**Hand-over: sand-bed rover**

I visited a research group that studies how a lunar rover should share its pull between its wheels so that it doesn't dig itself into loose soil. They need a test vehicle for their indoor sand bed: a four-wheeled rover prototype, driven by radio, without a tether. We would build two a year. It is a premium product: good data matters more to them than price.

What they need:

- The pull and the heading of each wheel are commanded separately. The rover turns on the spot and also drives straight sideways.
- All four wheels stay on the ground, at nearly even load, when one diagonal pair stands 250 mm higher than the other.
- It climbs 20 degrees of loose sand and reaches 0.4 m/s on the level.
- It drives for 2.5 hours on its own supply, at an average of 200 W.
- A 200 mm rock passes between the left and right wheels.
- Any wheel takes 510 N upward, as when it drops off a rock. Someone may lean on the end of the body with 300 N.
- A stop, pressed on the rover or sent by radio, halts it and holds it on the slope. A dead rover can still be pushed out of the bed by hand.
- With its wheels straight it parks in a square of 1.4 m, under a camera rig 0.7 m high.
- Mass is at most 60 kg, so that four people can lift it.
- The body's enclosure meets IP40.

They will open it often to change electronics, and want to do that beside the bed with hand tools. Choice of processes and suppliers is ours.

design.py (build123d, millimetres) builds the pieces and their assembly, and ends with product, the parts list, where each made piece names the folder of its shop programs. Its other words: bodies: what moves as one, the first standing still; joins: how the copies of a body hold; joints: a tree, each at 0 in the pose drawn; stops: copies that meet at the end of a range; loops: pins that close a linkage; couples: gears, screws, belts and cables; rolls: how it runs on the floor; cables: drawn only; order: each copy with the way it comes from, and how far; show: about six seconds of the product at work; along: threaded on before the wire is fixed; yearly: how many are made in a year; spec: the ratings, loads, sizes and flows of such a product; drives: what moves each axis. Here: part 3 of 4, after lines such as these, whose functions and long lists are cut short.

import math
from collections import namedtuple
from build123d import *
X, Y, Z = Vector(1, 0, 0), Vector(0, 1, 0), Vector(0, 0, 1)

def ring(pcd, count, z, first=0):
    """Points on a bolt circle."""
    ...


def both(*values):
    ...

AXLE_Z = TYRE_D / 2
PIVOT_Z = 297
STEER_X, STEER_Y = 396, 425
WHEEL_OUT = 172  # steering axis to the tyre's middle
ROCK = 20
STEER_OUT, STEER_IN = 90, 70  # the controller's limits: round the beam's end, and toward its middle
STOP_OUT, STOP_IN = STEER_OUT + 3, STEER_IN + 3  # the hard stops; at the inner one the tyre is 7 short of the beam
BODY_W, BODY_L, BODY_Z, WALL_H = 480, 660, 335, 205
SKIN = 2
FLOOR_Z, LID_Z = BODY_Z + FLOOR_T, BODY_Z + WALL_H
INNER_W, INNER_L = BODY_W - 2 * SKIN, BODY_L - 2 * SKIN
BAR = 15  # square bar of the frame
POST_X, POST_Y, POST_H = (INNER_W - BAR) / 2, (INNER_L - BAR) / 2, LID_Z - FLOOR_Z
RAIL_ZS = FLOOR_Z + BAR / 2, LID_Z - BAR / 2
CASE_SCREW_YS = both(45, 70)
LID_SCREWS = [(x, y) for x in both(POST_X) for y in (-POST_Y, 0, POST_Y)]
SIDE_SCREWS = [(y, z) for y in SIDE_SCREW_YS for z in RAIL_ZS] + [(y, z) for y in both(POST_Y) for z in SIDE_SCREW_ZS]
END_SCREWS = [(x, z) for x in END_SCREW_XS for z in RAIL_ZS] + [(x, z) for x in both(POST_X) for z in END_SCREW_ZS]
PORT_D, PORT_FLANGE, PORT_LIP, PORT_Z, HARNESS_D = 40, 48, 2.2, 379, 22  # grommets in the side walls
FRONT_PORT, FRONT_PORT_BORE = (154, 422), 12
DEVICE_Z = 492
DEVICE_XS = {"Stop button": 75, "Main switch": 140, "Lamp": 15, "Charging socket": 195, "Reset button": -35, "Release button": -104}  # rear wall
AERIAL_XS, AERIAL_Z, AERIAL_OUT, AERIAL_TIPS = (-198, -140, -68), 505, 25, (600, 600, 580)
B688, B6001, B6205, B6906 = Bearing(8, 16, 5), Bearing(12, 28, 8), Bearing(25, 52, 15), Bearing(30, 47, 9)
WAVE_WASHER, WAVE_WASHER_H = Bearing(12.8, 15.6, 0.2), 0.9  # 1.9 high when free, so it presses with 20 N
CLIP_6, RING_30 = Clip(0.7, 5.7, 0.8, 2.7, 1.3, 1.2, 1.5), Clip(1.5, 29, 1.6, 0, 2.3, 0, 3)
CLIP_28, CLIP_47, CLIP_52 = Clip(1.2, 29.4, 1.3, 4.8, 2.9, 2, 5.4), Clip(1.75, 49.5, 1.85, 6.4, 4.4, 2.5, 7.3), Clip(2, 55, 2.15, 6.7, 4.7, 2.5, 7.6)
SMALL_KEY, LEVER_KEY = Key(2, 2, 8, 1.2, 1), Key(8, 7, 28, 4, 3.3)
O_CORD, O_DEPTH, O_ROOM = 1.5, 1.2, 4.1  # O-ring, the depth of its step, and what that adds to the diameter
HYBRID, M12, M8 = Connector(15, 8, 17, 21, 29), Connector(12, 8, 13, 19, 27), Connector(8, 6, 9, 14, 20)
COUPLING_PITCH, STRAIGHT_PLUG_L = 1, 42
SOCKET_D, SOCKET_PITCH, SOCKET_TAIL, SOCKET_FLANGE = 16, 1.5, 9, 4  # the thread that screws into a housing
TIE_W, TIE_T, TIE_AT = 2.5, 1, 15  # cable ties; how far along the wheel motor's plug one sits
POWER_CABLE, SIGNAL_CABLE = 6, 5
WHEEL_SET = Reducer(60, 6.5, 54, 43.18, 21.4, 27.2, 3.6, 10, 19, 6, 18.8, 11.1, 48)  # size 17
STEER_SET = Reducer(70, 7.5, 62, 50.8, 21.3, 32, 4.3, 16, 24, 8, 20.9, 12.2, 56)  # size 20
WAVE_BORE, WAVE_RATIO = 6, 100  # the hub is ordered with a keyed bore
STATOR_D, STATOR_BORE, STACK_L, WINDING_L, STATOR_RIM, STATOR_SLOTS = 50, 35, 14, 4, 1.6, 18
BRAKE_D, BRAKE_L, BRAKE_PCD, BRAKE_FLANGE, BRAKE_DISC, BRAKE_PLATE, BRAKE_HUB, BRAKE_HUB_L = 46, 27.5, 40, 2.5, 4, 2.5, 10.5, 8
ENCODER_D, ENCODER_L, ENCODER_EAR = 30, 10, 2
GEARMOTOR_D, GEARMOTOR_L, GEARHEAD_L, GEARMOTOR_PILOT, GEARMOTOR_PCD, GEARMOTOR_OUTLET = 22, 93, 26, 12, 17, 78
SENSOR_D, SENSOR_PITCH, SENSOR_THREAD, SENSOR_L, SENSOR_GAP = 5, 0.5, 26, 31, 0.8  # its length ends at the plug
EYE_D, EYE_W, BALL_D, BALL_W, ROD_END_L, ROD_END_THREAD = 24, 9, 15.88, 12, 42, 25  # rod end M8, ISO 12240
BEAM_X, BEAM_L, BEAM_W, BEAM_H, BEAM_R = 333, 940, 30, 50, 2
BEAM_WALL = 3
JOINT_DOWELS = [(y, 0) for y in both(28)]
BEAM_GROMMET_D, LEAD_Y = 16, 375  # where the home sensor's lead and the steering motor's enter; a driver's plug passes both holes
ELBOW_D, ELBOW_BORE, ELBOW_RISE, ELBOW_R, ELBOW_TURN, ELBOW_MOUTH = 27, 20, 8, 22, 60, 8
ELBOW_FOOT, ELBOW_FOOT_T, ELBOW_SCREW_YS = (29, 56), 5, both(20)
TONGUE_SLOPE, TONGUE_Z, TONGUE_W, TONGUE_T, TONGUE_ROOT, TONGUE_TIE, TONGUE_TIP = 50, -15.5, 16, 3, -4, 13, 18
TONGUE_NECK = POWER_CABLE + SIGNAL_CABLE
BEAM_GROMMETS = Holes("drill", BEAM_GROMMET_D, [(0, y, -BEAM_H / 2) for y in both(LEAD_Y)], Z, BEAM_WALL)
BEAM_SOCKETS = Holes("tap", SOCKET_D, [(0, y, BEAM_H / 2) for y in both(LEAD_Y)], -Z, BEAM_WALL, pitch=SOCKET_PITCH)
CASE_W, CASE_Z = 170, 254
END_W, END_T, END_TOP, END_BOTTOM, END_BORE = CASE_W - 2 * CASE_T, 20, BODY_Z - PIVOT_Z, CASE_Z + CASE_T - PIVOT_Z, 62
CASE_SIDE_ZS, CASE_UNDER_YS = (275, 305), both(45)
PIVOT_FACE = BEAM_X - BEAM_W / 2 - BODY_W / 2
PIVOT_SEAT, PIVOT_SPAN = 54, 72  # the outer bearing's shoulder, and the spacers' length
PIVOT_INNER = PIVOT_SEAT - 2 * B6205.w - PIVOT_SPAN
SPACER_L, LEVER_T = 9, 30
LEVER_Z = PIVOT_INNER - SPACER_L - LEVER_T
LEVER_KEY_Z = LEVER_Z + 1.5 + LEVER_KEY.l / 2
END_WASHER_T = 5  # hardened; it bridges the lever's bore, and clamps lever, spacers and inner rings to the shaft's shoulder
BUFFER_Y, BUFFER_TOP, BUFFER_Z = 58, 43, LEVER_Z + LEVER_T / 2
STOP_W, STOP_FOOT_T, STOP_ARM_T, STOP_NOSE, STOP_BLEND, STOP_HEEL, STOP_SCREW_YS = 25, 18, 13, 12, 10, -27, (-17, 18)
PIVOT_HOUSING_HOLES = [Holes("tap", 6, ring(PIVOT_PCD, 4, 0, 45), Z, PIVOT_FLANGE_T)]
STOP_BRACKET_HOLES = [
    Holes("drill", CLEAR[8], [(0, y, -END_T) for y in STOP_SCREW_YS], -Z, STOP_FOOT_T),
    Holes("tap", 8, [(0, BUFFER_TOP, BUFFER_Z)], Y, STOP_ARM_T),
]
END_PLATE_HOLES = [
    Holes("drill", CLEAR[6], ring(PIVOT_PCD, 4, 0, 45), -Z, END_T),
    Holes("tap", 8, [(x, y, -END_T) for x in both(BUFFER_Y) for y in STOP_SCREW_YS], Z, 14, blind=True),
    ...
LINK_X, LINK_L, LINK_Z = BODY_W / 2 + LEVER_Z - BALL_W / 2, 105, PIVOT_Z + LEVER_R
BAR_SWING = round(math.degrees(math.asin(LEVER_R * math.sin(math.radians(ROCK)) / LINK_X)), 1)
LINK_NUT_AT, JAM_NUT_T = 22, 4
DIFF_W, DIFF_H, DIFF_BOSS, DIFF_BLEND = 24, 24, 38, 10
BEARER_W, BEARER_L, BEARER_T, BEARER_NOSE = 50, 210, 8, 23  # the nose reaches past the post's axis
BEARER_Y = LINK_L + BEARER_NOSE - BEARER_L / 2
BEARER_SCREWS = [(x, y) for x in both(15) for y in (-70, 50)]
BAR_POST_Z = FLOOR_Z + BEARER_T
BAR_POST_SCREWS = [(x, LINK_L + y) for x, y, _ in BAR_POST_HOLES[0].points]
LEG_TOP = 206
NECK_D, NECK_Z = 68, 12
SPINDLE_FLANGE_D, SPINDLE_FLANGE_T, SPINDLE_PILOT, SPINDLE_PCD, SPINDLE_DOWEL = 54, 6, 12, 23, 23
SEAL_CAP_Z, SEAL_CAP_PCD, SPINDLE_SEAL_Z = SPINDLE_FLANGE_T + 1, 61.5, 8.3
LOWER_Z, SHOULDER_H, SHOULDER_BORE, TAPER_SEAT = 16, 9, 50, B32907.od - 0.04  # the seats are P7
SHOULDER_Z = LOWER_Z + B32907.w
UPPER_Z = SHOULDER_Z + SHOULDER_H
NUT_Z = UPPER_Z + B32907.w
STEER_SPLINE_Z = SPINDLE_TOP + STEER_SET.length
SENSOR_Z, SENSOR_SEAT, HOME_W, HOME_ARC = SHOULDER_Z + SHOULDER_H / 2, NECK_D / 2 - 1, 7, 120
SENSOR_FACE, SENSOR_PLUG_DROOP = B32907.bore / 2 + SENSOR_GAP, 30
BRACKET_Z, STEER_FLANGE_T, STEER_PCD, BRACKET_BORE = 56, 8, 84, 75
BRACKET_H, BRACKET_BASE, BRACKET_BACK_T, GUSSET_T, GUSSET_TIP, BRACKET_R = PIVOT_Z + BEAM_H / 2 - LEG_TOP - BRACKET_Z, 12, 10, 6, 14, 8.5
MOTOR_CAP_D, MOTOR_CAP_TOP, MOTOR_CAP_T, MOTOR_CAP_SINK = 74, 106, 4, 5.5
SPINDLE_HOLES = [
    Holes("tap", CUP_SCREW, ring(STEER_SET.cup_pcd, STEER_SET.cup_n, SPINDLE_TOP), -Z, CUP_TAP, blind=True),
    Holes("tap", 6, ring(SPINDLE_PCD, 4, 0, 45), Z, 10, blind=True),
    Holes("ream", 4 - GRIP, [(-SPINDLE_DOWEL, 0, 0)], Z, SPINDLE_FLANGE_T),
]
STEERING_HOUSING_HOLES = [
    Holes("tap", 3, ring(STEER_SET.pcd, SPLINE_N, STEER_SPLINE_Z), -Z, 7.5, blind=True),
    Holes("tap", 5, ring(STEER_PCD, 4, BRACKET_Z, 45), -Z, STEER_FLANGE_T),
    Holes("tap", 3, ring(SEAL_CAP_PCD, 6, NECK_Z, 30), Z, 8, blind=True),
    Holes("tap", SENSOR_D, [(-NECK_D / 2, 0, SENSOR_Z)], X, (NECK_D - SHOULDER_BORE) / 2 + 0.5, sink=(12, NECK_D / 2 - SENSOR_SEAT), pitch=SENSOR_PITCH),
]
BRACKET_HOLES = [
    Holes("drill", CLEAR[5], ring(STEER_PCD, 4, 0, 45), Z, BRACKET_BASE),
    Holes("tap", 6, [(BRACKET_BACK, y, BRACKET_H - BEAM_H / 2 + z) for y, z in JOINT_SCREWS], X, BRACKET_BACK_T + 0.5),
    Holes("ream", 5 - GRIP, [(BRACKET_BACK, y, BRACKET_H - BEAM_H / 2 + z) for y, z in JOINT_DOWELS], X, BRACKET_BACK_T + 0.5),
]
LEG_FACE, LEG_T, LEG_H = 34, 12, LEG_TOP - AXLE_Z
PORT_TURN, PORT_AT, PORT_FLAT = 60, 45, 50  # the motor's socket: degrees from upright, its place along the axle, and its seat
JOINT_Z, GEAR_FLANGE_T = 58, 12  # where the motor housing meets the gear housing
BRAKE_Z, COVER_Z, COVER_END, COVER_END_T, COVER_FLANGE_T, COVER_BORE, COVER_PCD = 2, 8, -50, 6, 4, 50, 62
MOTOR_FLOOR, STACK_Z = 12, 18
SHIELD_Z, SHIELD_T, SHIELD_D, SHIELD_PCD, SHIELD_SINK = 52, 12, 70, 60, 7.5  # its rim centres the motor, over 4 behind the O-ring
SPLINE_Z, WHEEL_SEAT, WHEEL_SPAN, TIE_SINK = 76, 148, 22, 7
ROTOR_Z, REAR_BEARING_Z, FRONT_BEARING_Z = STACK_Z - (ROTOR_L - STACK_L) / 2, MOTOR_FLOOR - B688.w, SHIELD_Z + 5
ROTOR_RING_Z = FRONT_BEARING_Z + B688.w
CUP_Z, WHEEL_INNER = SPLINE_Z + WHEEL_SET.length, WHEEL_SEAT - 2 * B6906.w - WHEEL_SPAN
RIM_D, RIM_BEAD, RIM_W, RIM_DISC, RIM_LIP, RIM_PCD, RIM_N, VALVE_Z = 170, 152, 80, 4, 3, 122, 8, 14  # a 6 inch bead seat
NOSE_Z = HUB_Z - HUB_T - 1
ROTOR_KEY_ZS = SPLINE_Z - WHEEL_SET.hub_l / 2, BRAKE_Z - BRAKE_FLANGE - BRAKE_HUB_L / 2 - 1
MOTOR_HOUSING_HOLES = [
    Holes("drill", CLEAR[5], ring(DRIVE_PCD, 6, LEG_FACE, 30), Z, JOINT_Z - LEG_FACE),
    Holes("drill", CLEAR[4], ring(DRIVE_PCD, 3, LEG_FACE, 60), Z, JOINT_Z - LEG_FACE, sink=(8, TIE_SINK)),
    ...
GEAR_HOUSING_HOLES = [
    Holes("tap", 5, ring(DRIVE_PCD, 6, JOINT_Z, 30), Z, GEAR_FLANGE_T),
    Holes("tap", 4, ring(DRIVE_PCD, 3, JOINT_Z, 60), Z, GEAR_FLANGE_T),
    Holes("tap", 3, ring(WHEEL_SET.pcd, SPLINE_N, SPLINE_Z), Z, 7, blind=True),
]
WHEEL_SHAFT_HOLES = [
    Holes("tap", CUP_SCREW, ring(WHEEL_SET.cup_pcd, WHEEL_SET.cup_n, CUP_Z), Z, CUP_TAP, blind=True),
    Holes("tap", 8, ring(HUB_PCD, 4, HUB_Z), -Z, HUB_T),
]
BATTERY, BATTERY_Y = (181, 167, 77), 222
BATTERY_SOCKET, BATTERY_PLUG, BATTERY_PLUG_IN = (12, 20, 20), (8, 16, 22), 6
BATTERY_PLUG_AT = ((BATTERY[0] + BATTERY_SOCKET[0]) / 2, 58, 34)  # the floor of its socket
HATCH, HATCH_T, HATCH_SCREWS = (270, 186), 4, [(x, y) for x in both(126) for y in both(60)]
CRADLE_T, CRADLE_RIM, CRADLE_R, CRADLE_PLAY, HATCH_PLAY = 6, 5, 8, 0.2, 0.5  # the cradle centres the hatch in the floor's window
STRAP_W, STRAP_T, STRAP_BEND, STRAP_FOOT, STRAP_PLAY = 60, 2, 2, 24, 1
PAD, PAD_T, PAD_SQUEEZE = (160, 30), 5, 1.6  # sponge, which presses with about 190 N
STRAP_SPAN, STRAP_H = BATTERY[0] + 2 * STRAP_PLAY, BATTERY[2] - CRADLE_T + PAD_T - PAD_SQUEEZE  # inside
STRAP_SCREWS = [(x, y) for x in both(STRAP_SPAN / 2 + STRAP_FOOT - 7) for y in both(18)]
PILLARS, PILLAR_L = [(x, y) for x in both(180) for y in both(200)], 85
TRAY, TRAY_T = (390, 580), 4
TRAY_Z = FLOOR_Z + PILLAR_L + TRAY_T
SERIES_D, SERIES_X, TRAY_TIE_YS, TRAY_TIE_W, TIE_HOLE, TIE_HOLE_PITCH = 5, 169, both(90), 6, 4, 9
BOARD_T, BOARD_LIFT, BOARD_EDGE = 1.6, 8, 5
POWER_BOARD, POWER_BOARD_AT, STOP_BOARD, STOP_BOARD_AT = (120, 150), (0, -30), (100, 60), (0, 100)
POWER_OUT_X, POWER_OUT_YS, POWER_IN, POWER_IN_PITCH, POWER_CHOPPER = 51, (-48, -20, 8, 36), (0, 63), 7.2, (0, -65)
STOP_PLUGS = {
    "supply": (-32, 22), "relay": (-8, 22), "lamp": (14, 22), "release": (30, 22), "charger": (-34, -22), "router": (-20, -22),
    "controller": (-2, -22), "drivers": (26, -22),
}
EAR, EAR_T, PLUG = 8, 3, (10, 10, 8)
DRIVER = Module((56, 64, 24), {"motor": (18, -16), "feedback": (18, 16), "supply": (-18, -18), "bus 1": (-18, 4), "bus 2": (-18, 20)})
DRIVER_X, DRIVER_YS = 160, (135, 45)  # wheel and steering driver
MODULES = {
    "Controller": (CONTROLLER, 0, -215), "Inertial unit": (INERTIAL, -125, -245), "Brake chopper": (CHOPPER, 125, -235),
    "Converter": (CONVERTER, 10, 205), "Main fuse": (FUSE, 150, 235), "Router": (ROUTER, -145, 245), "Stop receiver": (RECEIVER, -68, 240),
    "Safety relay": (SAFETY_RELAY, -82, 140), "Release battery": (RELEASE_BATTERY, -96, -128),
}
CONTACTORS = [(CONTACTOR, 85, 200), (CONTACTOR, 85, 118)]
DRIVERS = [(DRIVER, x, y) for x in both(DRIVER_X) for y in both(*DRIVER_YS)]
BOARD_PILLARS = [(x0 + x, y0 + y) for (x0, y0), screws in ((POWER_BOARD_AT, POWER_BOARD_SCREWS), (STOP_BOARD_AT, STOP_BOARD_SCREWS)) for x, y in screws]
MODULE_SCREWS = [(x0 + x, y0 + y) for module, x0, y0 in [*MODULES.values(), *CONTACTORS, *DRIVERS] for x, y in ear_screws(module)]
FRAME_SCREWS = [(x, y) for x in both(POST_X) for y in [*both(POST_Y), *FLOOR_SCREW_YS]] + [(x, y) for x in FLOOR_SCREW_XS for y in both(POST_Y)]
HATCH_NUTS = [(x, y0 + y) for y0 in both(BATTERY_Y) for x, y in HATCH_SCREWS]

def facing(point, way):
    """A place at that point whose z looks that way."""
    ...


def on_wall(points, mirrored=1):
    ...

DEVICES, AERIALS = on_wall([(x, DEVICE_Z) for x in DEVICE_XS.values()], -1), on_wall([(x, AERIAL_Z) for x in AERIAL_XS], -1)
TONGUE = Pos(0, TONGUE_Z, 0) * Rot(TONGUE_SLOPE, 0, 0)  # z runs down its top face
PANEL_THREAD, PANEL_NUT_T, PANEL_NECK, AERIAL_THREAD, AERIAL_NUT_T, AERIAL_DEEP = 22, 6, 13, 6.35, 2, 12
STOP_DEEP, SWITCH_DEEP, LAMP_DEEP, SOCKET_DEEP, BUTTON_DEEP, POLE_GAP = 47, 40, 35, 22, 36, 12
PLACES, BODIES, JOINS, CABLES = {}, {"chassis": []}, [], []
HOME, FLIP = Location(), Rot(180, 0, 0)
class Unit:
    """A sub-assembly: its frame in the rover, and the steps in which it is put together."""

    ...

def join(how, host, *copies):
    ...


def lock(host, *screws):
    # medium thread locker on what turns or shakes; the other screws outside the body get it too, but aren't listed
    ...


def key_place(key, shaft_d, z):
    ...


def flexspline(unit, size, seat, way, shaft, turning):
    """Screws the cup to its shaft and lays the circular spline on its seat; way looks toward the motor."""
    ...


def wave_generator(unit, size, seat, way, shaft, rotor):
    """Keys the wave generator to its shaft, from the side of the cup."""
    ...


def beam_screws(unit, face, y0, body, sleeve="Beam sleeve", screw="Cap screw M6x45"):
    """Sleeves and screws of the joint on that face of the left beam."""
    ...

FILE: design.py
def pivot(side, frame):
    rocker = f"{side} rocker"
    unit = Unit(f"{side} pivot", frame * Location(Plane((BODY_W / 2, 0, PIVOT_Z), Y, X)), "chassis")
    housing = unit.put("Pivot housing")
    seal = unit.put("Seal 30x40x7", Pos(0, 0, PIVOT_SEAT + 8) * FLIP, -Z, 130)
    outer = unit.bearing(6205, PIVOT_SEAT - B6205.w, -Z, 130, rocker)
    shaft = unit.put("Pivot shaft", HOME, Z, 160, rocker)
    unit.put("Pivot outer spacer", Pos(0, 0, PIVOT_INNER + B6205.w), -Z, 130)
    unit.put("Pivot inner spacer", Pos(0, 0, PIVOT_INNER + B6205.w), -Z, 130, rocker)
    inner = unit.bearing(6205, PIVOT_INNER, -Z, 60, rocker)
    clip = unit.put("Circlip 52", Pos(0, 0, PIVOT_INNER - CLIP_52.t), -Z, 45)
    unit.put("Case end", HOME, -Z, 100)
    unit.screws("Cap screw M6x30", PIVOT_HOUSING_HOLES[0], END_T)
    buffers = {}
    for end in (-1, 1):
        stop = Unit(f"{side} {'first' if end < 0 else 'second'} stop", unit.frame * Pos(end * BUFFER_Y, 0, 0), "chassis")
        bracket = stop.put("Stop bracket")
        buffers[end] = stop.screws("Buffer", STOP_BRACKET_HOLES[1], 0)[0]
        lock(bracket, buffers[end])
        unit.take(stop, -Z, 80)
    unit.screws("Cap screw M8x30", END_PLATE_HOLES[1], STOP_FOOT_T)
    unit.put("Shaft spacer", Pos(0, 0, LEVER_Z + LEVER_T), -Z, 45, rocker)
    for spin, way in ((0, Y), (180, -Y)):  # at the end stop a single key would be pressed close to its yield
        unit.put("Key 8x7x28", Rot(0, 0, spin) * key_place(LEVER_KEY, B6205.bore, LEVER_KEY_Z), way, 10, rocker)
    lever = unit.put("Lever", Pos(0, 0, LEVER_Z), -Z, 40, rocker)
    unit.each("Washer 10x30", [(0, 0, LEVER_Z)], -Z, 10, rocker)
    lock(shaft, *unit.each("Cap screw M10x20", [(0, 0, LEVER_Z - END_WASHER_T)], -Z, 30, rocker))
    dowels = unit.each("Dowel 5x12", [(x, y, PIVOT_FACE + BEAM_WALL - 12) for x, y in JOINT_DOWELS], Z, 20, rocker)
    join("press", housing, seal, outer[1], inner[1])
    join("press", shaft, outer[0], inner[0], *dowels)
    join("snap", housing, clip)
    return unit, lever, buffers


def steering(corner, frame, end, rocker):
    """The steering unit with its bracket and leg; end is -1 at the beam's -y end."""
    leg, rotor = f"{corner} leg", f"{corner} steering rotor"
    frame, seat = frame * Pos(0, 0, LEG_TOP), Pos(0, 0, STEER_SPLINE_Z)
    cap = Unit(f"{corner} seal cap", frame, rocker)
    seal_cap = cap.put("Seal cap")
    join("press", seal_cap, cap.put("Seal 40x50x7", Pos(0, 0, SPINDLE_SEAL_Z), Z, 15))
    core = Unit(f"{corner} spindle", frame, rocker)
    spindle = core.put("Spindle", body=leg)
    dowel = core.put("Dowel 4x12", Pos(-SPINDLE_DOWEL, 0, SPINDLE_FLANGE_T - 12.5), -Z, 20, leg)  # while the flange's back is free for the anvil
    core.take(cap, Z, 80)
    lower = core.put("Bearing 32907 inner ring", Pos(0, 0, SHOULDER_Z) * FLIP, Z, 60, leg)
    motor = Unit(f"{corner} steering motor", frame, rocker)
    motor.put("Motor cap")
    case, shaft = motor.step(
        [motor.copy("Steering motor", Pos(0, 0, MOTOR_CAP_TOP) * Rot(0, 0, 180)), motor.copy("Steering motor shaft", Pos(0, 0, MOTOR_CAP_TOP), rotor)],
        Z, 30,
    )
    lock(case, *motor.each("Cap screw M2.5x8", ring(GEARMOTOR_PCD, 4, MOTOR_CAP_TOP - MOTOR_CAP_T, 45), -Z))
    generator = wave_generator(motor, STEER_SET, seat, -Z, shaft, rotor)
    sensor = Unit(f"{corner} home sensor", frame, rocker)
    sensor.each("Home sensor", [(-SENSOR_FACE, 0, SENSOR_Z)], -X)
    sensor.put("Sensor nut", facing((-SENSOR_SEAT, 0, SENSOR_Z), -X), X, 25)
    unit = Unit(f"{corner} corner", frame, rocker)
    housing = unit.put("Steering housing")
    cups = unit.put("Bearing 32907 outer ring", Pos(0, 0, SHOULDER_Z) * FLIP, -Z, 25), unit.put("Bearing 32907 outer ring", Pos(0, 0, UPPER_Z), Z, 60)
    unit.take(core, -Z, 70)
    unit.screws("Strong screw M3x12", STEERING_HOUSING_HOLES[2], NECK_Z - SEAL_CAP_Z)  # they hold the lug with 110 N m
    upper = unit.put("Bearing 32907 inner ring", Pos(0, 0, UPPER_Z), Z, 60, leg)
    unit.put("Lock nut", Pos(0, 0, NUT_Z), Z, 45, leg)
    cup = flexspline(unit, STEER_SET, seat, Z, spindle, leg)
    unit.take(motor, Z, 30)
    unit.screws("Cap screw M3x20", STEERING_HOUSING_HOLES[0], MOTOR_CAP_TOP - MOTOR_CAP_SINK - STEER_SPLINE_Z)
    unit.take(sensor, -X, 25)
    bracket = unit.put("Corner bracket", Pos(0, 0, BRACKET_Z), Z, 150)
    unit.screws("Cap screw M5x20", STEERING_HOUSING_HOLES[1], BRACKET_BASE)
    join("press", bracket, *unit.each("Dowel 5x12", [(x - BEAM_WALL + 12, y, z + BRACKET_Z) for x, y, z in BRACKET_HOLES[2].points], -X, 20))
    join("press", spindle, lower, upper, dowel)
    join("press", housing, *cups)
    track = unit.put("Leg" if end < 0 else "Mirrored leg", Pos(0, 0, -LEG_H), -Z, 20, leg)
    lock(spindle, *unit.screws("Cap screw M6x20", SPINDLE_HOLES[1], LEG_T, leg))
    axis = {"at": unit.point(0, 0, LOWER_Z), "axis": [0, 0, 1]}
    swing = sorted((end * STOP_OUT, -end * STOP_IN))
    JOINTS.append({"name": f"{corner} steering", "type": "hinge", "on": rocker, "moves": leg, **axis, "range": swing})
    JOINTS.append({"name": rotor, "type": "hinge", "on": rocker, "moves": rotor, **axis})
    STOPS.extend({"joint": f"{corner} steering", "at": at, "between": [track, seal_cap]} for at in swing)
    COUPLES.append({"follows": rotor, "drive": f"{corner} steering", "ratio": -WAVE_RATIO, "between": [generator, cup], "unit": True})
    # 0.48 N m at the gearhead and 1.1 for a moment, times 100 at 70 %; the reducer is rated 40 and 82; 14000 rpm over 1400 to 1;
    # the wheel's rated pull asks 28, its peak 62 and its brake 57; the motor's own brake holds 70
    DRIVES.append({"joint": f"{corner} steering", "by": [case, shaft], "rated": 33, "peak": 77, "speed": 60, "brake": True})
    return unit


def wheel_drive(corner, frame):
    leg, wheel, rotor = f"{corner} leg", f"{corner} wheel", f"{corner} wheel rotor"
    seat, brake = Pos(0, 0, SPLINE_Z) * Rot(0, 180, 0), Pos(0, 0, BRAKE_Z) * FLIP
    armature = Unit(f"{corner} rotor", frame, rotor)
    rotor_shaft = armature.put("Rotor shaft")
    magnets = armature.put("Rotor", Pos(0, 0, STACK_Z), Z, 70)
    front, rear = armature.bearing(688, FRONT_BEARING_Z, Z, 30, rotor, leg), armature.bearing(688, REAR_BEARING_Z, -Z, 50, rotor, leg)
    join("snap", rotor_shaft, armature.put("Snap ring 8", Pos(0, 0, ROTOR_RING_Z), Z, 25))
    motor = Unit(f"{corner} motor", frame, leg)
    motor_housing = motor.put("Motor housing")
    motor.each("Motor socket", [(PORT_FLAT, 0, PORT_AT)], X, 15)
    stator = motor.step([motor.copy(piece, Pos(0, 0, STACK_Z) * Rot(0, 0, 170)) for piece in ("Stator", "Windings", "Hall board")], Z, 60)[0]
    motor.put("Wave washer", Pos(0, 0, REAR_BEARING_Z - WAVE_WASHER_H), Z, 60)
    motor.take(armature, Z, 100)
    end_shield = motor.put("End shield", HOME, Z, 30)
    lock(motor_housing, *motor.screws("Cap screw M3x10", MOTOR_HOUSING_HOLES[4], SHIELD_T - SHIELD_SINK))
    generator = wave_generator(motor, WHEEL_SET, seat, Z, rotor_shaft, rotor)
    motor.put("Key 2x2x8", key_place(SMALL_KEY, WAVE_BORE, ROTOR_KEY_ZS[1]), Y, 10, rotor)
    motor.step([motor.copy("Brake", brake), motor.copy("Brake armature", brake), motor.copy("Brake disc", brake, rotor)], -Z, 50)
    disc = motor.step([motor.copy("Encoder", brake * Pos(0, 0, BRAKE_L)), motor.copy("Encoder disc", brake * Pos(0, 0, BRAKE_L), rotor)], -Z, 20)[1]
    lock(motor_housing, *motor.screws("Cap screw M3x35", MOTOR_HOUSING_HOLES[3], BRAKE_L + ENCODER_EAR))
    motor.put("O-ring 50", Pos(0, 0, COVER_Z - O_DEPTH / 2), -Z, 50)
    cover = Unit(f"{corner} brake cover", frame, leg)
    cover.put("Brake cover")
    cover.each("Feedback socket", [(0, 0, COVER_END)], -Z, 15)
    motor.take(cover, -Z, 50)
    motor.screws("Cap screw M3x10", MOTOR_HOUSING_HOLES[2], COVER_FLANGE_T)
    unit = Unit(f"{corner} drive", frame, leg)
    housing = unit.put("Gear housing")
    seal = unit.put("Seal 35x45x7", Pos(0, 0, NOSE_Z) * FLIP, Z, 15)
    outer = unit.bearing(6906, WHEEL_SEAT - B6906.w, -Z, 100, wheel)
    shaft = unit.put("Wheel shaft", HOME, Z, 80, wheel)
    unit.put("Wheel spacer", Pos(0, 0, WHEEL_INNER + B6906.w), -Z, 90)
    unit.put("Wheel inner spacer", Pos(0, 0, WHEEL_INNER + B6906.w), -Z, 90, wheel)
    inner = unit.bearing(6906, WHEEL_INNER, -Z, 70, wheel)
    join("snap", housing, unit.put("Circlip 47", Pos(0, 0, WHEEL_INNER - CLIP_47.t), -Z, 60))
    join("snap", shaft, unit.put("Snap ring 30", Pos(0, 0, WHEEL_INNER - RING_30.t), -Z, 60, wheel))
    cup = flexspline(unit, WHEEL_SET, seat, -Z, shaft, wheel)
    unit.screws("Cap screw M3x12", GEAR_HOUSING_HOLES[2], WHEEL_SET.w)
    unit.put("O-ring 70", Pos(0, 0, JOINT_Z + O_DEPTH / 2), -Z, 10)
    unit.take(motor, -Z, 30)
    unit.screws("Cap screw M4x25", GEAR_HOUSING_HOLES[1], JOINT_Z - LEG_FACE - TIE_SINK)
    join("glue", rotor_shaft, magnets, disc)
    join("glue", motor_housing, stator)
    join("glue", end_shield, front[1])
    join("press", rotor_shaft, front[0], rear[0])
    join("press", housing, seal, outer[1], inner[1])
    join("press", shaft, outer[0], inner[0])
    axis = {"at": unit.point(0, 0, WHEEL_SEAT), "axis": [1, 0, 0]}
    JOINTS.append({"name": wheel, "type": "hinge", "on": leg, "moves": wheel, **axis})
    JOINTS.append({"name": rotor, "type": "hinge", "on": leg, "moves": rotor, **axis})
    COUPLES.append({"follows": rotor, "drive": wheel, "ratio": -WAVE_RATIO, "between": [generator, cup], "unit": True})
    # the motor's 0.42 N m would give 29 at 70 %; the reducer is rated 24 and 54; a 20 degree slope on sand asks 13, and the brake holds 50
    DRIVES.append({"joint": wheel, "by": [stator, magnets], "rated": 24, "peak": 54, "speed": 180, "brake": True})
    return unit, shaft


def corner_frames(end):
    """The steering axis on the ground and the axle, at that end of the left beam."""
    axis = Pos(STEER_X, end * STEER_Y, 0)
    return axis, axis * Location(Plane((0, 0, AXLE_Z), Z, X)) * Rot(0, 0, -end * PORT_TURN)


def guide_place(end):
    return Location(Plane((BEAM_X, end * BEAM_L / 2, PIVOT_Z), -end * X, end * Y))


def plug_places(end):
    """The four plugs that part a corner from the left beam's loom."""
    axle, droop = corner_frames(end)[1], math.radians(SENSOR_PLUG_DROOP)
    return {
        "Wheel motor plug": axle * Location(Plane((PORT_FLAT + SOCKET_FLANGE, 0, PORT_AT), -Z, X)),
        "Feedback plug": axle * Location(Plane((0, 0, COVER_END - SOCKET_FLANGE), X, -Z)),
        "Steering motor plug": Pos(BEAM_X, end * LEAD_Y, PIVOT_Z + BEAM_H / 2 + SOCKET_FLANGE),
        "Sensor plug": Location(Plane((STEER_X - SENSOR_FACE - SENSOR_L, end * STEER_Y, LEG_TOP + SENSOR_Z), (0, -end * math.cos(droop), -math.sin(droop)), -X)),
    }


def plug_in(unit, end, rocker, leg, guide):
    plugs = {}
    for (piece, place), body in zip(plug_places(end).items(), (leg, leg, rocker, rocker)):
        plugs[piece] = unit.put(piece, place, Plane(place).z_dir, 15, body)
    arm = plug_places(end)["Wheel motor plug"] * Location(Plane((TIE_AT, 0, HYBRID.bend), -end * Z, X))
    join("tie", plugs["Wheel motor plug"], unit.put("Plug tie", arm, body=leg, in_place="tied"))
    join("tie", guide, unit.put("Guide tie", guide_place(end) * TONGUE * Pos(0, 0, TONGUE_TIE), body=rocker, in_place="tied"))

def road_wheel(corner, frame):
    unit = Unit(f"{corner} rim and tyre", frame * Pos(0, 0, WHEEL_OUT), f"{corner} wheel")
    tyre = unit.step([unit.copy("Tyre", HOME), unit.copy("Inner tube", HOME)])[0]
    halves = unit.put("Rim half", HOME, Z, 70), unit.put("Inner rim half", FLIP, -Z, 70)
    unit.each("Black cap screw M6x16", ring(RIM_PCD, RIM_N, RIM_DISC, 180 / RIM_N), Z)
    unit.each("Lock nut M6", ring(RIM_PCD, RIM_N, -RIM_DISC, 180 / RIM_N), -Z)
    join("press", tyre, *halves)  # the air in the tube presses the beads on
    WHEELS.append([f"{corner} wheel", tyre])
    return unit


def link(side, x):
    """Both threads are right-handed: half a turn of a rod end, with its bolt out, trims the body's pitch by a quarter degree."""
    unit = Unit(f"{side} link rod", Location(Plane((x, LINK_L / 2, LINK_Z), Z, Y)), f"{side} link")
    unit.put("Link")
    for end, spin, body in ((-1, 0, f"{side} rocker"), (1, 90, "bar")):
        eye = Pos(0, 0, end * LINK_L / 2) * (FLIP if end < 0 else HOME) * Rot(0, 0, spin)
        head = Unit(f"{side} rod end at the {body}", unit.frame, unit.body)
        head.step([head.copy("Rod end", eye), head.copy("Rod end ball", eye, body)])
        head.put("Jam nut M8", eye * Pos(0, 0, -LINK_NUT_AT - JAM_NUT_T), -end * Z, 25)
        unit.take(head, end * Z, 25)
    JOINTS.append({
        "name": f"{side} link", "type": "ball", "on": f"{side} rocker", "moves": unit.body,
        "at": [x, 0, LINK_Z], "axis": [1, 0, 0], "range": {"tilt": [-3, 3], "lean": [-3, 3], "turn": [-25, 25]},
    })
    LOOPS.append({"between": [unit.body, "bar"], "type": "ball", "at": [x, LINK_L, LINK_Z], "axis": [0, 0, 1]})
    return unit


def wall(name, piece, frame, rail, rail_place, screws, mirrored=1):
    """A wall with its top rail; z looks outward from its inner face."""
    unit = Unit(name, frame, "chassis")
    sheet = unit.put(piece)
    unit.put(rail, Pos(0, RAIL_ZS[1] - BODY_Z - WALL_H / 2, -BAR / 2) * rail_place, -Z, 20)
    unit.each("Button screw M4x12", [(u, v, SKIN) for u, v in on_wall([p for p in screws if p[1] == RAIL_ZS[1]])], Z)
    return unit, sheet


def hang(unit, screws):
    outward = Vector(unit.way(Z))
    rover.take(unit, Z, WALL_H + 10)
    rover.each("Button screw M4x12", [unit.point(u, v, SKIN) for u, v in on_wall([p for p in screws if p[1] != RAIL_ZS[1]])], outward)


JOINTS, LOOPS, COUPLES, DRIVES, STOPS, WHEELS = [], [], [], [], [], []
SIDES = {"left": HOME, "right": Rot(0, 0, 180)}
CORNERS = {"front left": ("left", -1), "rear left": ("left", 1), "rear right": ("right", -1), "front right": ("right", 1)}
rover = Unit("rover", HOME, "chassis")

# frame
floor = rover.put("Floor", Pos(0, 0, BODY_Z))
join("press", floor, *rover.each("Clinch nut M5", [(x, y, FLOOR_Z) for x, y in HATCH_NUTS], Z, 10))
rover.step([rover.copy("Post", Pos(x, y, FLOOR_Z)) for x in both(POST_X) for y in both(POST_Y)], Z, 20)
rover.step(
    [rover.copy("Sill", Pos(x, 0, RAIL_ZS[0])) for x in both(POST_X)] + [rover.copy("Cross rail", Pos(0, y, RAIL_ZS[0]) * Rot(0, 0, 90)) for y in both(POST_Y)],
    Z, 220,
)
rover.each("Button screw M5x16", [(x, y, BODY_Z) for x, y in FRAME_SCREWS], -Z)
bearer = rover.put("Post bearer", Pos(0, BEARER_Y, FLOOR_Z + BEARER_T / 2), Z, 20)
lock(bearer, *rover.each("Button screw M5x12", [(x, y, BODY_Z) for x, y in BEARER_SCREWS], -Z))
bar_post = rover.put("Bar post", Pos(0, LINK_L, BAR_POST_Z), Z, 20)
lock(bar_post, *rover.each("Button screw M5x18", [(x, y, BODY_Z) for x, y in BAR_POST_SCREWS], -Z))

# pivots, case and differential
levers = {}
for side, frame in SIDES.items():
    unit, levers[side], buffers = pivot(side, frame)
    rover.take(unit, -Z, 100)
    x = unit.way(Z)[0]
    rover.each("Cap screw M5x30", [(x * POST_X, y, FLOOR_Z + BAR) for y in CASE_SCREW_YS], Z)
    JOINTS.append({
        "name": f"{side} rocker", "type": "hinge", "on": "chassis", "moves": f"{side} rocker",
        "at": unit.point(0, 0, 0), "axis": [1, 0, 0], "range": [-ROCK, ROCK], "holds_by": "load",
    })
    STOPS += [{"joint": f"{side} rocker", "at": end * ROCK, "between": [levers[side], buffers[x * end]]} for end in (-1, 1)]
rover.put("Case channel", Pos(0, 0, CASE_Z), -Z, 100)
rover.each("Button screw M5x12", [(x, y, CASE_Z) for x in both(POST_X) for y in CASE_UNDER_YS], -Z)
for end in (-1, 1):
    rover.each("Button screw M5x12", [(x, end * CASE_W / 2, z) for x in both(POST_X) for z in CASE_SIDE_ZS], end * Y)
bar = Unit("differential bar", Pos(0, LINK_L, LINK_Z), "bar")
bar_body = bar.put("Differential bar")
for z in (0, -B6001.w):
    inner, outer = bar.bearing(6001, z, -Z, 30, "chassis", "bar")
    join("press", bar_body, outer)
    join("press", bar_post, inner)
join("snap", bar_body, bar.put("Circlip 28", Pos(0, 0, -B6001.w - CLIP_28.t), -Z, 15))
JOINTS.append({
    "name": "bar", "type": "hinge", "on": "chassis", "moves": "bar",
    "at": [0, LINK_L, LINK_Z], "axis": [0, 0, 1], "range": [-BAR_SWING, BAR_SWING], "holds_by": "load",
})
for side, x in (("left", 1), ("right", -1)):
    bar.take(link(side, x * LINK_X), -Y, 40)
    bar.each("Cap screw M8x35", [(x * LINK_X, 0, DIFF_H / 2)], Z)
    bar.each("Lock nut M8", [(x * LINK_X, 0, -DIFF_H / 2)], -Z)  # 10 N m: more would sink the ball into the fork's cheeks
rover.take(bar, Z, 40)
rover.each("Washer 5x15", [(0, LINK_L, LINK_Z + B6001.w)], Z, 15)
lock(bar_post, *rover.each("Cap screw M5x10", [(0, LINK_L, LINK_Z + B6001.w + 1)], Z))
for side, x in (("left", 1), ("right", -1)):
    lock(levers[side], *rover.each("Cap screw M8x30", [(x * (LINK_X - BALL_W / 2), 0, LINK_Z)], -x * X, body=f"{side} rocker"))

# tray
rover.each("Tray pillar", [(x, y, FLOOR_Z) for x, y in PILLARS], Z)
rover.each("Button screw M5x12", [(x, y, BODY_Z) for x, y in PILLARS], -Z)
tray = Unit("tray", Pos(0, 0, TRAY_Z), "chassis")
tray_plate = tray.put("Tray", Pos(0, 0, -TRAY_T))
join("tie", tray_plate, *tray.step([tray.copy("Tray tie", Location(Plane((SERIES_X, y, 0), X, Y))) for y in TRAY_TIE_YS], in_place="tied"))
tray.step(
    [tray.copy(name, Pos(x, y, 0)) for name, (_, x, y) in MODULES.items()]
    + [tray.copy("Contactor", Pos(x, y, 0)) for _, x, y in CONTACTORS]
    + [tray.copy("Servo driver", Pos(x, y, 0) * Rot(0, 0, 180 * (x < 0))) for _, x, y in DRIVERS],
    Z, 50,
)
tray.each("Button screw M3x8", [(x, y, EAR_T) for x, y in MODULE_SCREWS], Z)
tray.each("Board pillar", [(x, y, 0) for x, y in BOARD_PILLARS], Z)
tray.step([tray.copy("Power board", Pos(*POWER_BOARD_AT, BOARD_LIFT)), tray.copy("Stop board", Pos(*STOP_BOARD_AT, BOARD_LIFT))], Z, 50)
tray.each("Button screw M3x6", [(x, y, BOARD_LIFT + BOARD_T) for x, y in BOARD_PILLARS], Z)
rover.take(tray, Z, 130)
rover.each("Button screw M5x12", [(x, y, TRAY_Z) for x, y in PILLARS], Z)

# walls
WALL_MID = BODY_Z + WALL_H / 2
for side, frame in SIDES.items():
    unit, sheet = wall(
        f"{side} wall", "Side wall", frame * Location(Plane((INNER_W / 2, 0, WALL_MID), Y, X)), "Top rail",
        Location(Plane((0, 0, 0), Z, Y)), SIDE_SCREWS,
    )
    join("snap", sheet, unit.put("Wall grommet", Pos(0, PORT_Z - WALL_MID, SKIN), Z, 15))
    hang(unit, SIDE_SCREWS)
unit, sheet = wall("front wall", "Front wall", Location(Plane((0, -INNER_L / 2, WALL_MID), X, -Y)), "Cross rail", Location(Plane((0, 0, 0), Z, Y)), END_SCREWS)
port = Pos(*on_wall([FRONT_PORT])[0], SKIN)
grommet = unit.put("Front grommet", port, Z, 15)
join("snap", sheet, grommet)
join("press", grommet, unit.put("Blanking plug", port * Pos(0, 0, PORT_LIP), Z, 15))
hang(unit, END_SCREWS)
unit, sheet = wall("rear wall", "Rear wall", Location(Plane((0, INNER_L / 2, WALL_MID), -X, Y)), "Cross rail", Location(Plane((0, 0, 0), Z, Y)), END_SCREWS)
fittings = *DEVICE_XS, "Aerial", "Aerial", "Stop aerial"
unit.step([unit.copy(piece, Pos(u, v, SKIN)) for piece, (u, v) in zip(fittings, DEVICES + AERIALS)], Z, 60)
unit.each("Panel nut", [(u, v, 0) for u, v in DEVICES], -Z)
unit.each("Aerial nut", [(u, v, 0) for u, v in AERIALS], -Z)
hang(unit, END_SCREWS)

# beams and corners
for side, frame in SIDES.items():
    rocker, here = f"{side} rocker", Unit(side, frame, "chassis")
    here.steps = rover.steps
    unit = Unit(f"{side} beam", frame * Pos(BEAM_X, 0, PIVOT_Z), rocker)
    beam = unit.put("Beam")
    unit.screws("Motor socket", BEAM_SOCKETS, 0)
    join("snap", beam, *unit.each("Beam grommet", BEAM_GROMMETS.points, -Z, 15))
    unit.put("Harness elbow", Pos(0, 0, BEAM_H / 2), Z, 10)
    unit.each("Button screw M3x8", [(0, y, BEAM_H / 2 + ELBOW_FOOT_T) for y in ELBOW_SCREW_YS], Z)
    guides = {end: unit.put("Cable guide", Pos(-BEAM_X, 0, -PIVOT_Z) * guide_place(end), end * Y, 15) for end in (-1, 1)}
    join("glue", beam, *guides.values())
    here.take(unit, X, 40)
    beam_screws(here, -1, 0, rocker, "Black beam sleeve", "Black cap screw M6x45")
    for corner, end in ((name, end) for name, (on, end) in CORNERS.items() if on == side):
        axis, axle = (frame * place for place in corner_frames(end))
        unit, (drive, hub) = steering(corner, axis, end, rocker), wheel_drive(corner, axle)
        unit.take(drive, X, 120)
        drive.steps = unit.steps
        drive.screws("Cap screw M5x45", GEAR_HOUSING_HOLES[0], JOINT_Z - LEG_FACE + LEG_T)
        here.take(unit, X, 80)
        beam_screws(here, 1, end * STEER_Y, rocker)
        plug_in(here, end, rocker, f"{corner} leg", guides[end])
        here.take(road_wheel(corner, axle), X, 80)
        drive.steps = rover.steps
        lock(hub, *drive.screws("Black cap screw M8x16", WHEEL_SHAFT_HOLES[1], 2 * RIM_DISC, f"{corner} wheel"))

# batteries and lid
for name, y in zip(("front", "rear"), both(BATTERY_Y)):
    strap = Unit(f"{name} strap", Pos(0, y, BODY_Z + CRADLE_T), "chassis")
    join("glue", strap.put("Battery strap"), strap.put("Battery pad", Pos(0, 0, STRAP_H - PAD_T), -Z, 90))
    pack = Unit(f"{name} battery", Pos(0, y, BODY_Z), "chassis")
    pack.put("Battery hatch", Pos(0, 0, -HATCH_T))
    pack.put("Battery cradle", HOME, Z, 20)
    battery = pack.put("Battery", HOME, Z, 20)
    pack.take(strap, Z, 90)
    pack.each("Button screw M4x12", [(dx, dy, CRADLE_T + STRAP_T) for dx, dy in STRAP_SCREWS], Z)
    join("press", battery, pack.put("Battery plug", Pos(*BATTERY_PLUG_AT), Z, 15))
    rover.take(pack, -Z, 100)
rover.each("Button screw M5x12", [(x, y, BODY_Z - HATCH_T) for x, y in HATCH_NUTS], -Z)
rover.put("Lid", Pos(0, 0, LID_Z), Z, 80)
rover.each("Thumb screw", [(x, y, LID_Z + SKIN) for x, y in LID_SCREWS], Z)


# ================================================================ cables
# Rails
#   51 V, 40 A   two batteries in series, each on a keyed plug, through the main fuse and the main switch; the charging socket is tapped
#                between these two; every lead that only the main fuse guards is 6 mm2
#   51 V, 35 A   drives: behind two contactors in series; the power board fuses each driver (10 A wheel, 5 A steering) and the brake chopper (3 A)
#   24 V, 4 A    from the converter, ahead of the contactors; the stop board fuses it for safety relay, brakes, controller, router, bus and
#                the release battery's charger; the drivers pass it to the home sensors
#   24 V, 1.6 A  brakes: the safety relay cuts both poles, and the controller's brake contact lies in the plus
#   26 V, 1.2 A  from the release battery: while the release button is held it lifts the wheel brakes alone, so that a dead rover can be pushed
#   5 V, 0.2 A   from each driver for its Hall sensors and encoder, and from the controller for the inertial unit
# Each corner parts from the beam's loom at four plugs
#   wheel motor, 3.1 A, 7 A peak          wheel driver, motor socket; 6 mm cable (3 x 0.75 mm2, Hall sensors, thermistor) to the plug on the motor housing
#   wheel brake 0.3 A, and encoder        wheel driver, feedback socket; 5 mm cable (8 x 0.25 mm2) to the plug on the brake cover
#   steering motor, 1.5 A, 3.5 A peak,    steering driver, motor socket; 5 mm cable (3 x 0.34 mm2, encoder and brake pairs) to the socket on the beam,
#   with brake 0.1 A and encoder          which takes the plug on the motor's lead
#   home sensor                           steering driver, feedback socket; 3 mm cable (3 x 0.14 mm2) to the plug on the sensor
#   A loom is drawn into its beam from the corners, driver's plug first, and laid into the slit elbow and grommets. It comes off with
#   the beam, its plugs through the wall's 40 mm hole.
# Body
#   drivers                               the controller's two bus sockets; 4 mm cables (CAN pair, 24 V for logic, three brake cores) from driver to driver
#   stop button, stop receiver, watchdog  an input of the safety relay each, by two channels with test pulses, so a short or a stuck contact is found
#   contactors                            a contact of the safety relay for each coil; their mirror contacts close its feedback loop
#   reset button                          safety relay: after any stop, drives and brakes stay dead until it is pressed
#   inertial unit, router, aerials        controller; 3 mm data cable, 5 mm network cable, 2.5 mm coaxial cables
BLACK, RED, GREY, BLUE = "black rubber", "red plastic", "grey plastic", "blue plastic"
BEND = 3.3  # radius over diameter
# The drive's loop, as points and directions from the steering axis: outboard, toward the beam's end, and up. 205 hang free between the two ties;
# from stop to stop they stay within 100 of the axis on the tyre's side, 45 clear of the tyre, and bend no tighter than R25.
LOOP = [((-80, 92, 208), (0, 0.05, -1)), ((-36, 77, 176), (0.9, -0.4, 0.15))]
SENSOR_RING, SENSOR_RING_R = [(-38, -21), (-63, -8), (-50, 22)], 13  # the sensor's spare lead: toward the beam's end, and up, from its plug
DROP_X = 208  # the harness drops between tray and wall
Lane = namedtuple("Lane", "d out along up height")  # its place in the bundle: outboard, along the beam, and up inside the beam; its height over the tray
POWER, SIGNAL = Lane(POWER_CABLE, -4.5, 3.3, -3, 54), Lane(SIGNAL_CABLE, 0.5, 6.8, 3.5, 64)
STEER, HOMING = Lane(5, 3.3, 2.7, -2.5, 74), Lane(3, 7.2, 2, 2, 82)
ELBOW_CORNER_Z = PIVOT_Z + BEAM_H / 2 + ELBOW_RISE + ELBOW_R * math.tan(math.radians(ELBOW_TURN / 2))
HARNESS_CORNER_X = BEAM_X - (PORT_Z - ELBOW_CORNER_Z) * math.tan(math.radians(ELBOW_TURN))


def route(d, corners):
    """The points and directions of a cable that runs from corner to corner and rounds each one: (body, point), and a radius where a guide sets it."""
    points = [Vector(corner[1]) for corner in corners]
    ways = [(b - a).normalized() for a, b in zip(points, points[1:])]
    through = [(corners[0][0], points[0], ways[0])]
    for (body, _, *radius), point, before, after in zip(corners[1:], points[1:], ways, ways[1:]):
        reach = max([BEND * d, *radius]) * math.tan(math.radians(before.get_angle(after)) / 2)
        through += [(body, point - before * reach, before), (body, point + after * reach, after)] if reach > 0.2 else [(body, point, after)]
    return through + [(corners[-1][0], points[-1], ways[-1])]


def cable(d, finish, through, frame=HOME):
    unit = Unit("cable", frame, None)
    CABLES.append(
        {"d": d, "finish": finish, "through": [[body, [round(v, 2) for v in unit.point(*p)], unit.way(Vector(way).normalized())] for body, p, way in through]},
    )


def on(body, *points):
    return [(body, p) for p in points]


def wire(d, finish, *corners):
    cable(d, finish, route(d, on("chassis", *corners)))


def socket(unit, name, spin=1):
    module, x, y = MODULES[unit] if isinstance(unit, str) else unit
    return Vector(x + spin * module.plugs[name][0], y + spin * module.plugs[name][1], TRAY_Z + module.size[2] + PLUG[2])


def pad(board_at, x, y):
    return Vector(board_at[0] + x, board_at[1] + y, TRAY_Z + BOARD_LIFT + BOARD_T)


def over(point, height):
    return Vector(point.X, point.Y, TRAY_Z + height)


def jumper(d, finish, a, b, height):
    wire(d, finish, a, over(a, height), over(b, height), b)


def panel_wire(d, finish, a, x, deep, height=None, z=DEVICE_Z):
    """From a socket on the tray to the back of a device in the rear wall."""
    back = Vector(x, BODY_L / 2 - deep, z)
    wire(d, finish, a, over(a, height or z - TRAY_Z), back - Y * 3 * d, back)


def spot(place, *at):
    return (place * Pos(*at)).position


def harness(side, lane, plug, end):
    """From a driver, through wall and elbow, into the beam."""
    y, rocker = end * lane.along, f"{side} rocker"
    drop = Vector(DROP_X + lane.out, y, PORT_Z + lane.out)
    inside = on(
        "chassis", plug, over(plug, lane.height), over(drop, lane.height), drop, (BODY_W / 2 + 3, y, drop.Z),
        (HARNESS_CORNER_X + lane.out * math.tan(math.radians(45 - ELBOW_TURN / 2)), y, drop.Z),
    )
    x, z = BEAM_X + lane.out, ELBOW_CORNER_Z + lane.out * math.tan(math.radians(ELBOW_TURN / 2))
    mouth = Vector(x, y, z) + Vector(-1, 0, math.tan(math.radians(90 - ELBOW_TURN))) * 18
    return [*inside, (rocker, mouth), (rocker, (x, y, z), ELBOW_R + lane.out), *on(rocker, (x, y, PIVOT_Z + lane.up), (x, end * 60, PIVOT_Z + lane.up))]


def drive_lead(corner, lane, plug, beside):
    """From the wheel's driver through the beam, over the guide's tongue, and in a free loop to the leg; beside is its offset in that loop."""
    side, end = CORNERS[corner]
    rocker, tongue = f"{side} rocker", guide_place(end) * TONGUE
    across = -end * (TONGUE_NECK - lane.d) / 2 * (1 if beside else -1)
    tip, brow = (spot(tongue, across, lane.d / 2, along) for along in (TONGUE_TIP, -15))
    x, z = BEAM_X - 6, PIVOT_Z + lane.up
    inside = on(rocker, (x, end * 150, z), (x, end * (LEAD_Y + 10), z), (tip.X, end * (STEER_Y - 10), z), (tip.X, end * (STEER_Y + 20), brow.Z))
    tied = route(lane.d, harness(side, lane, socket((DRIVER, DRIVER_X, end * DRIVER_YS[0]), plug), end) + inside + on(rocker, brow, tip))
    return tied + [
        (body, Vector(STEER_X + u, end * (STEER_Y + v), z) + shift * beside, (du, end * dv, dz))
        for body, shift, ((u, v, z), (du, dv, dz)) in zip((rocker, f"{corner} leg"), (X, Z), LOOP)
    ]


for corner, (side, end) in CORNERS.items():
    frame, rocker, leg = SIDES[side], f"{side} rocker", f"{corner} leg"
    steering_driver, plugs, axle = (DRIVER, DRIVER_X, end * DRIVER_YS[1]), plug_places(end), corner_frames(end)[1]
    motor_plug, feedback_plug, steering_plug, sensor_plug = plugs.values()
    cable(POWER.d, BLACK, drive_lead(corner, POWER, "motor", 0) + [(leg, spot(motor_plug, HYBRID.arm, 0, HYBRID.bend), X)], frame)
    tie, turn_back = end * (HYBRID.body + SIGNAL.d) / 2, -HYBRID.body - SIGNAL.d  # tied to the motor's plug, it doubles back round that
    hairpin = [spot(motor_plug, x, y, HYBRID.bend) for x, y in ((HYBRID.arm, tie), (turn_back, tie), (turn_back, tie - end * 2.3 * BEND * SIGNAL.d))]
    corners = on(leg, *hairpin, spot(feedback_plug, M12.arm + 22, 0, M12.bend), spot(feedback_plug, M12.arm, 0, M12.bend))
    cable(SIGNAL.d, BLACK, drive_lead(corner, SIGNAL, "feedback", TONGUE_NECK / 2) + route(SIGNAL.d, corners), frame)
    for d, tail, terminal in (
        (POWER.d, (PORT_FLAT - SOCKET_TAIL, 0, PORT_AT), (STATOR_D / 2 - 3, 0, PORT_AT)),
        (SIGNAL.d, (0, 0, COVER_END + SOCKET_TAIL), (0, 0, BRAKE_Z - BRAKE_L - ENCODER_L)),
    ):  # the sockets' own leads
        cable(d, BLACK, route(d, on(leg, tail, terminal)), frame * axle)
    y, z = end * LEAD_Y, PIVOT_Z + STEER.up
    corners = on(rocker, (BEAM_X, end * 250, z), (BEAM_X, y, z), (BEAM_X, y, PIVOT_Z + BEAM_H / 2 - SOCKET_TAIL))
    cable(STEER.d, BLACK, route(STEER.d, harness(side, STEER, socket(steering_driver, "motor"), end) + corners), frame)
    outlet = Vector(STEER_X - GEARMOTOR_D / 2 - 3, end * STEER_Y, LEG_TOP + MOTOR_CAP_TOP + GEARMOTOR_OUTLET)
    cable(STEER.d, BLACK, route(STEER.d, on(rocker, outlet, outlet - X * 20, (BEAM_X, y, outlet.Z), spot(steering_plug, 0, 0, STRAIGHT_PLUG_L))), frame)
    bend, z = spot(sensor_plug, 0, 0, M8.bend), PIVOT_Z - 7
    coil = [(rocker, bend + Vector(0, end * dy, dz), SENSOR_RING_R) for dy, dz in SENSOR_RING[::-1]]
    corners = [*on(rocker, (BEAM_X + HOMING.out, end * 150, z), (BEAM_X, end * 250, z), (BEAM_X, y, z)), *coil, (rocker, spot(sensor_plug, M8.arm, 0, M8.bend))]
    cable(HOMING.d, BLACK, route(HOMING.d, harness(side, HOMING, socket(steering_driver, "feedback"), end) + corners), frame)

for side, frame in SIDES.items():
    spin = 1 if side == "left" else -1
    sleeve = harness(side, Lane(HARNESS_D, 0, 0, 0, 0), Vector(), 0)[4:7]  # the braided sleeve between wall and elbow
    cable(HARNESS_D, BLACK, route(HARNESS_D, sleeve), frame)
    drivers, bus = [(DRIVER, spin * DRIVER_X, y) for y in sorted(both(*DRIVER_YS))], socket("Controller", f"{side} bus")
    for k, (driver, y) in enumerate(zip(drivers, POWER_OUT_YS)):
        jumper(5, RED, pad(POWER_BOARD_AT, spin * POWER_OUT_X, y), socket(driver, "supply", spin), 52)
        near, far = sorted((socket(driver, name, spin) for name in ("bus 1", "bus 2")), key=lambda p: p.Y)
        jumper(4, BLUE, bus, near, 63)
        bus = far


def battery_lead(y0, pole):
    """From a battery's plug, with a dip that is slack enough to let the pack down; pole is 1 for plus and -1 for minus."""
    x, y, z = BATTERY_PLUG_AT
    y, top, low = y0 + y + pole * POWER_IN_PITCH / 2, BODY_Z + z + BATTERY_PLUG[2], FLOOR_Z + 10
    return [Vector(x, y, BODY_Z + z + BATTERY_PLUG_IN), Vector(x, y, top + 19), Vector(x + 34, y, top + 19), Vector(x + 34, y, low)]


# batteries, fuse, switch and contactors
board_minus, board_plus = (pad(POWER_BOARD_AT, POWER_IN[0] + x, POWER_IN[1]) for x in both(POWER_IN_PITCH / 2))
front_plus, rear_minus = (
    [*lead, *(Vector(SERIES_X, lead[-1].Y, z) for z in (lead[-1].Z, TRAY_Z - TRAY_T - SERIES_D / 2))]
    for lead in (battery_lead(-BATTERY_Y, 1), battery_lead(BATTERY_Y, -1))
)
wire(SERIES_D, RED, *front_plus, *rear_minus[::-1])
for finish, lead, terminal, height in ((RED, battery_lead(BATTERY_Y, 1), socket("Main fuse", "in"), 48), (BLACK, battery_lead(-BATTERY_Y, -1), board_minus, 86)):
    edge = Vector(DROP_X, lead[-1].Y, lead[-1].Z)
    wire(5, finish, *lead, edge, over(edge, height), over(terminal, height), terminal)
first, second = CONTACTORS
panel_wire(5, RED, socket("Main fuse", "out") - X * 2.5, DEVICE_XS["Main switch"] + POLE_GAP / 2, SWITCH_DEEP)
panel_wire(5, RED, socket(first, "in") + X * 2.5, DEVICE_XS["Main switch"] - POLE_GAP / 2, SWITCH_DEEP)
jumper(5, RED, socket(first, "out"), socket(second, "in"), 60)
jumper(5, RED, socket(second, "out"), board_plus, 78)
panel_wire(5, RED, socket("Main fuse", "out") + X * 2.5, DEVICE_XS["Charging socket"] - POLE_GAP / 2, SOCKET_DEEP)
back = Vector(DEVICE_XS["Charging socket"] + POLE_GAP / 2, BODY_L / 2 - SOCKET_DEEP, DEVICE_Z)
minus = socket("Converter", "minus")
wire(5, BLACK, minus + Y * 2.5, over(minus + Y * 2.5, 98), over(back - Y * 60, 98), back - Y * 15, back)
jumper(5, RED, pad(POWER_BOARD_AT, *POWER_CHOPPER), socket("Brake chopper", "supply"), 72)

# the 24 V rail, the stop circuit and the data lines
jumper(5, RED, socket(first, "in") - X * 2.5, socket("Converter", "plus"), 60)
jumper(5, BLACK, minus - Y * 2.5, board_minus + Y * 2, 70)
STOP_PADS = {name: pad(STOP_BOARD_AT, *at) for name, at in STOP_PLUGS.items()}
for name, unit, plug, height in (
    ("supply", "Converter", "out", 52), ("relay", "Safety relay", "board", 58), ("charger", "Release battery", "charger", 60),
    ("router", "Router", "supply", 88), ("controller", "Controller", "supply", 94), ("drivers", "Controller", "drivers", 94),
):
    jumper(4, GREY, STOP_PADS[name], socket(unit, plug), height)
for plug, other, height in (
    ("radio", socket("Stop receiver", "contact"), 50), ("watchdog", socket("Controller", "watchdog"), 70),
    ("coil 1", socket(first, "coil"), 82), ("coil 2", socket(second, "coil"), 77),
):
    jumper(4, GREY, socket("Safety relay", plug), other, height)
for side, finish in ((-1, RED), (1, BLACK)):
    panel_wire(2, finish, STOP_PADS["lamp"] + X * side * 1.25, DEVICE_XS["Lamp"] + side * POLE_GAP / 2, LAMP_DEEP, 50)
panel_wire(4, GREY, socket("Safety relay", "button"), DEVICE_XS["Stop button"], STOP_DEEP, 76)
panel_wire(4, GREY, socket("Safety relay", "reset"), DEVICE_XS["Reset button"], BUTTON_DEEP, 58)
panel_wire(4, GREY, socket("Release battery", "out"), DEVICE_XS["Release button"] - POLE_GAP / 2, BUTTON_DEEP, 80)
panel_wire(4, GREY, STOP_PADS["release"], DEVICE_XS["Release button"] + POLE_GAP / 2, BUTTON_DEEP, 102)
jumper(3, GREY, socket("Controller", "inertial"), socket("Inertial unit", "data"), 60)
jumper(5, BLUE, socket("Controller", "ethernet"), socket("Router", "ethernet"), 100)
for x, source in zip(AERIAL_XS, (socket("Router", "aerial 1"), socket("Router", "aerial 2"), socket("Stop receiver", "aerial"))):
    panel_wire(2.5, BLACK, source, x, AERIAL_DEEP, z=AERIAL_Z)

SPOT_TURN = round(math.degrees(math.atan2(STEER_Y, STEER_X)))  # all four axles point at the rover's middle


def steer(angle):
    return {f"{corner} steering": end * angle for corner, (_, end) in CORNERS.items()}


SHOW = [
    {"move": {"roll": 700}, "seconds": 1.6},
    {"move": steer(SPOT_TURN), "seconds": 0.9},
    {"move": steer(STEER_OUT), "seconds": 0.8},
    {"move": steer(0), "seconds": 1.5},
    {"move": {"roll": 0}, "seconds": 1.6},
]

# ================================================================ bill of materials
ANODISED, SHEET, BARSTOCK = "anodised aluminium", "aluminium 5052-H32", "aluminium 6061-T6"
REDUCER = "strain wave reducer, cup component set 17, 100 to 1, 24 N m, keyed bore 6"
STEERING_REDUCER = "strain wave reducer, cup component set 20, 100 to 1, 40 N m, keyed bore 6"
TAPER_BEARING = "taper roller bearing 32907, 35 x 55 x 14"
HYBRID_NAME = "M15 hybrid, keyed, 3 power contacts 14 A 250 V and 12 signal contacts"
MOTOR = "frameless torque motor 50 x 14, bore 26, 48 V, 0.42 N m, 0.11 N m/A, Hall sensors"
BRAKE = "spring-applied brake 0.5 N m, 24 V 7 W, bore 6, 46 x 27.5, flange"
ENCODER = "magnetic kit encoder in an aluminium housing, bore 6, 4096 counts, 5 V"
GEARMOTOR = "brushless planetary gear motor 22 mm, 48 V 60 W, 14 to 1, 0.48 N m, with power-off brake 0.05 N m 24 V and encoder"
TYRE = "pneumatic tyre 4.10/3.50-6 with inner tube, 300 x 105, 100 kg"
ROD_END = "rod end M8, male, right-hand, bore 8, 10 kN"


def made(material, finish, *names):
    return {name: {"folder": name.lower().replace(" ", "_"), "material": material, "finish": finish} for name in names}


def bought(name, material, finish, grams, **words):
    return {"bought": name, "material": material, "finish": finish, "grams": grams, **words}


def thread(male, d, pitch, start, end, x=0, y=0):
    return {"male": male, "d": d, "pitch": pitch, "from": [x, y, start], "to": [x, y, end]}


def socket_threads(size):
    return [thread(True, SOCKET_D, SOCKET_PITCH, 0, -SOCKET_TAIL), thread(True, size.thread, COUPLING_PITCH, SOCKET_FLANGE, SOCKET_FLANGE + size.reach)]


def plug(name, size, grams):
    return bought(name, "pa66 with a brass ring", "black plastic", grams, threads=[thread(False, size.thread, COUPLING_PITCH, 0, size.reach + 1)])


PANEL_MALE, AERIAL_MALE = [thread(True, PANEL_THREAD, 1.5, -PANEL_NECK, 0)], [thread(True, AERIAL_THREAD, 0.7, -AERIAL_DEEP, 0)]
STANDARDS = {
    "Cap screw ": "ISO4762 ", "Black cap screw ": "ISO4762 ", "Button screw ": "ISO7380 ", "Lock nut M": "ISO7040 M",
    "Jam nut ": "ISO4035 ", "Dowel ": "ISO2338 ", "Clinch nut ": "CLINCH ",
}
PIECES = {
    **made(SHEET, ANODISED, "Floor", "Lid", "Side wall", "Front wall", "Rear wall", "Tray", "Case channel", "Battery strap", "Battery hatch"),
    **made(BARSTOCK, ANODISED, "Post", "Sill", "Top rail", "Cross rail", "Case end", "Pivot housing", "Differential bar", "Beam sleeve", "Corner bracket",
           "Stop bracket", "Steering housing", "Seal cap", "Motor cap", "Leg", "Mirrored leg", "Motor housing", "Gear housing", "End shield", "Brake cover",
           "Rim half", "Inner rim half", "Post bearer"),
    **made(BARSTOCK, "aluminium", "Pivot outer spacer", "Wheel spacer"),
    **made(BARSTOCK, "black anodised aluminium", "Beam"),
    "Black beam sleeve": made(BARSTOCK, "black anodised aluminium", "Beam sleeve")["Beam sleeve"],
    **made("aluminium 7075-T6", ANODISED, "Lever"),
    **made("alloy steel 42CrMo4", "nickel", "Pivot shaft", "Spindle", "Wheel shaft"),
    **made("stainless steel 303", "stainless steel", "Rotor shaft", "Bar post", "Link", "Pivot inner spacer", "Shaft spacer", "Wheel inner spacer"),
    **made("stainless steel 304", "stainless steel", "Clamp ring", "Steering clamp ring"),
    **made("acetal (POM)", "white plastic", "Battery cradle"),
    **made("PA12", "black plastic", "Harness elbow", "Cable guide"),
    **made("foam", "black rubber", "Battery pad"),  # closed-cell EPDM sponge
    **made("FR4", "green", "Power board", "Stop board"),
    **{
        name: {"bought": name.replace(kind, standard), "finish": {"Black": "blackened steel", "Dowel": "bright steel"}.get(name.split()[0], "zinc steel")}
        for name in PLACES for kind, standard in STANDARDS.items() if name.startswith(kind)
    },
    **{f"Strong screw {size}": {"bought": f"ISO4762 {size} class 12.9", "finish": "blackened steel"} for size in ("M3x12", "M5x16")},
    **{f"Bearing {n} {side} ring": {"bought": f"BEARING {n}"} for n in (688, 6001, 6205) for side in ("inner", "outer")},
    "Bearing 6906 inner ring": bought("sealed ball bearing 6906, 30 x 47 x 9", "bearing steel", "bright steel", 17),
    "Bearing 6906 outer ring": bought("sealed ball bearing 6906, 30 x 47 x 9", "bearing steel", "bright steel", 33),
    "Bearing 32907 inner ring": bought(TAPER_BEARING, "bearing steel", "bright steel", 83),
    "Bearing 32907 outer ring": bought(TAPER_BEARING, "bearing steel", "bright steel", 35),
    "Wave washer": bought("wave spring washer for a 16 mm bearing seat, 15.6 x 12.8 x 0.2, 20 N", "spring steel", "bright steel", 0.1, flexible=True),
    "Tyre": bought(TYRE, "rubber", "#33323a rubber", 1150),
    "Inner tube": bought(TYRE, "butyl rubber", "black rubber", 180, flexible=True),
    "Circular spline": bought(REDUCER, "cast iron", "grey steel", 75),
    "Flexspline": bought(REDUCER, "alloy steel", "bright steel", 30),
    "Wave generator": bought(REDUCER, "bearing steel", "bright steel", 45),
    "Steering circular spline": bought(STEERING_REDUCER, "cast iron", "grey steel", 118),
    "Steering flexspline": bought(STEERING_REDUCER, "alloy steel", "bright steel", 40),
    "Steering wave generator": bought(STEERING_REDUCER, "bearing steel", "bright steel", 84),
    "Stator": bought(MOTOR, "laminated silicon steel", "steel", 69),
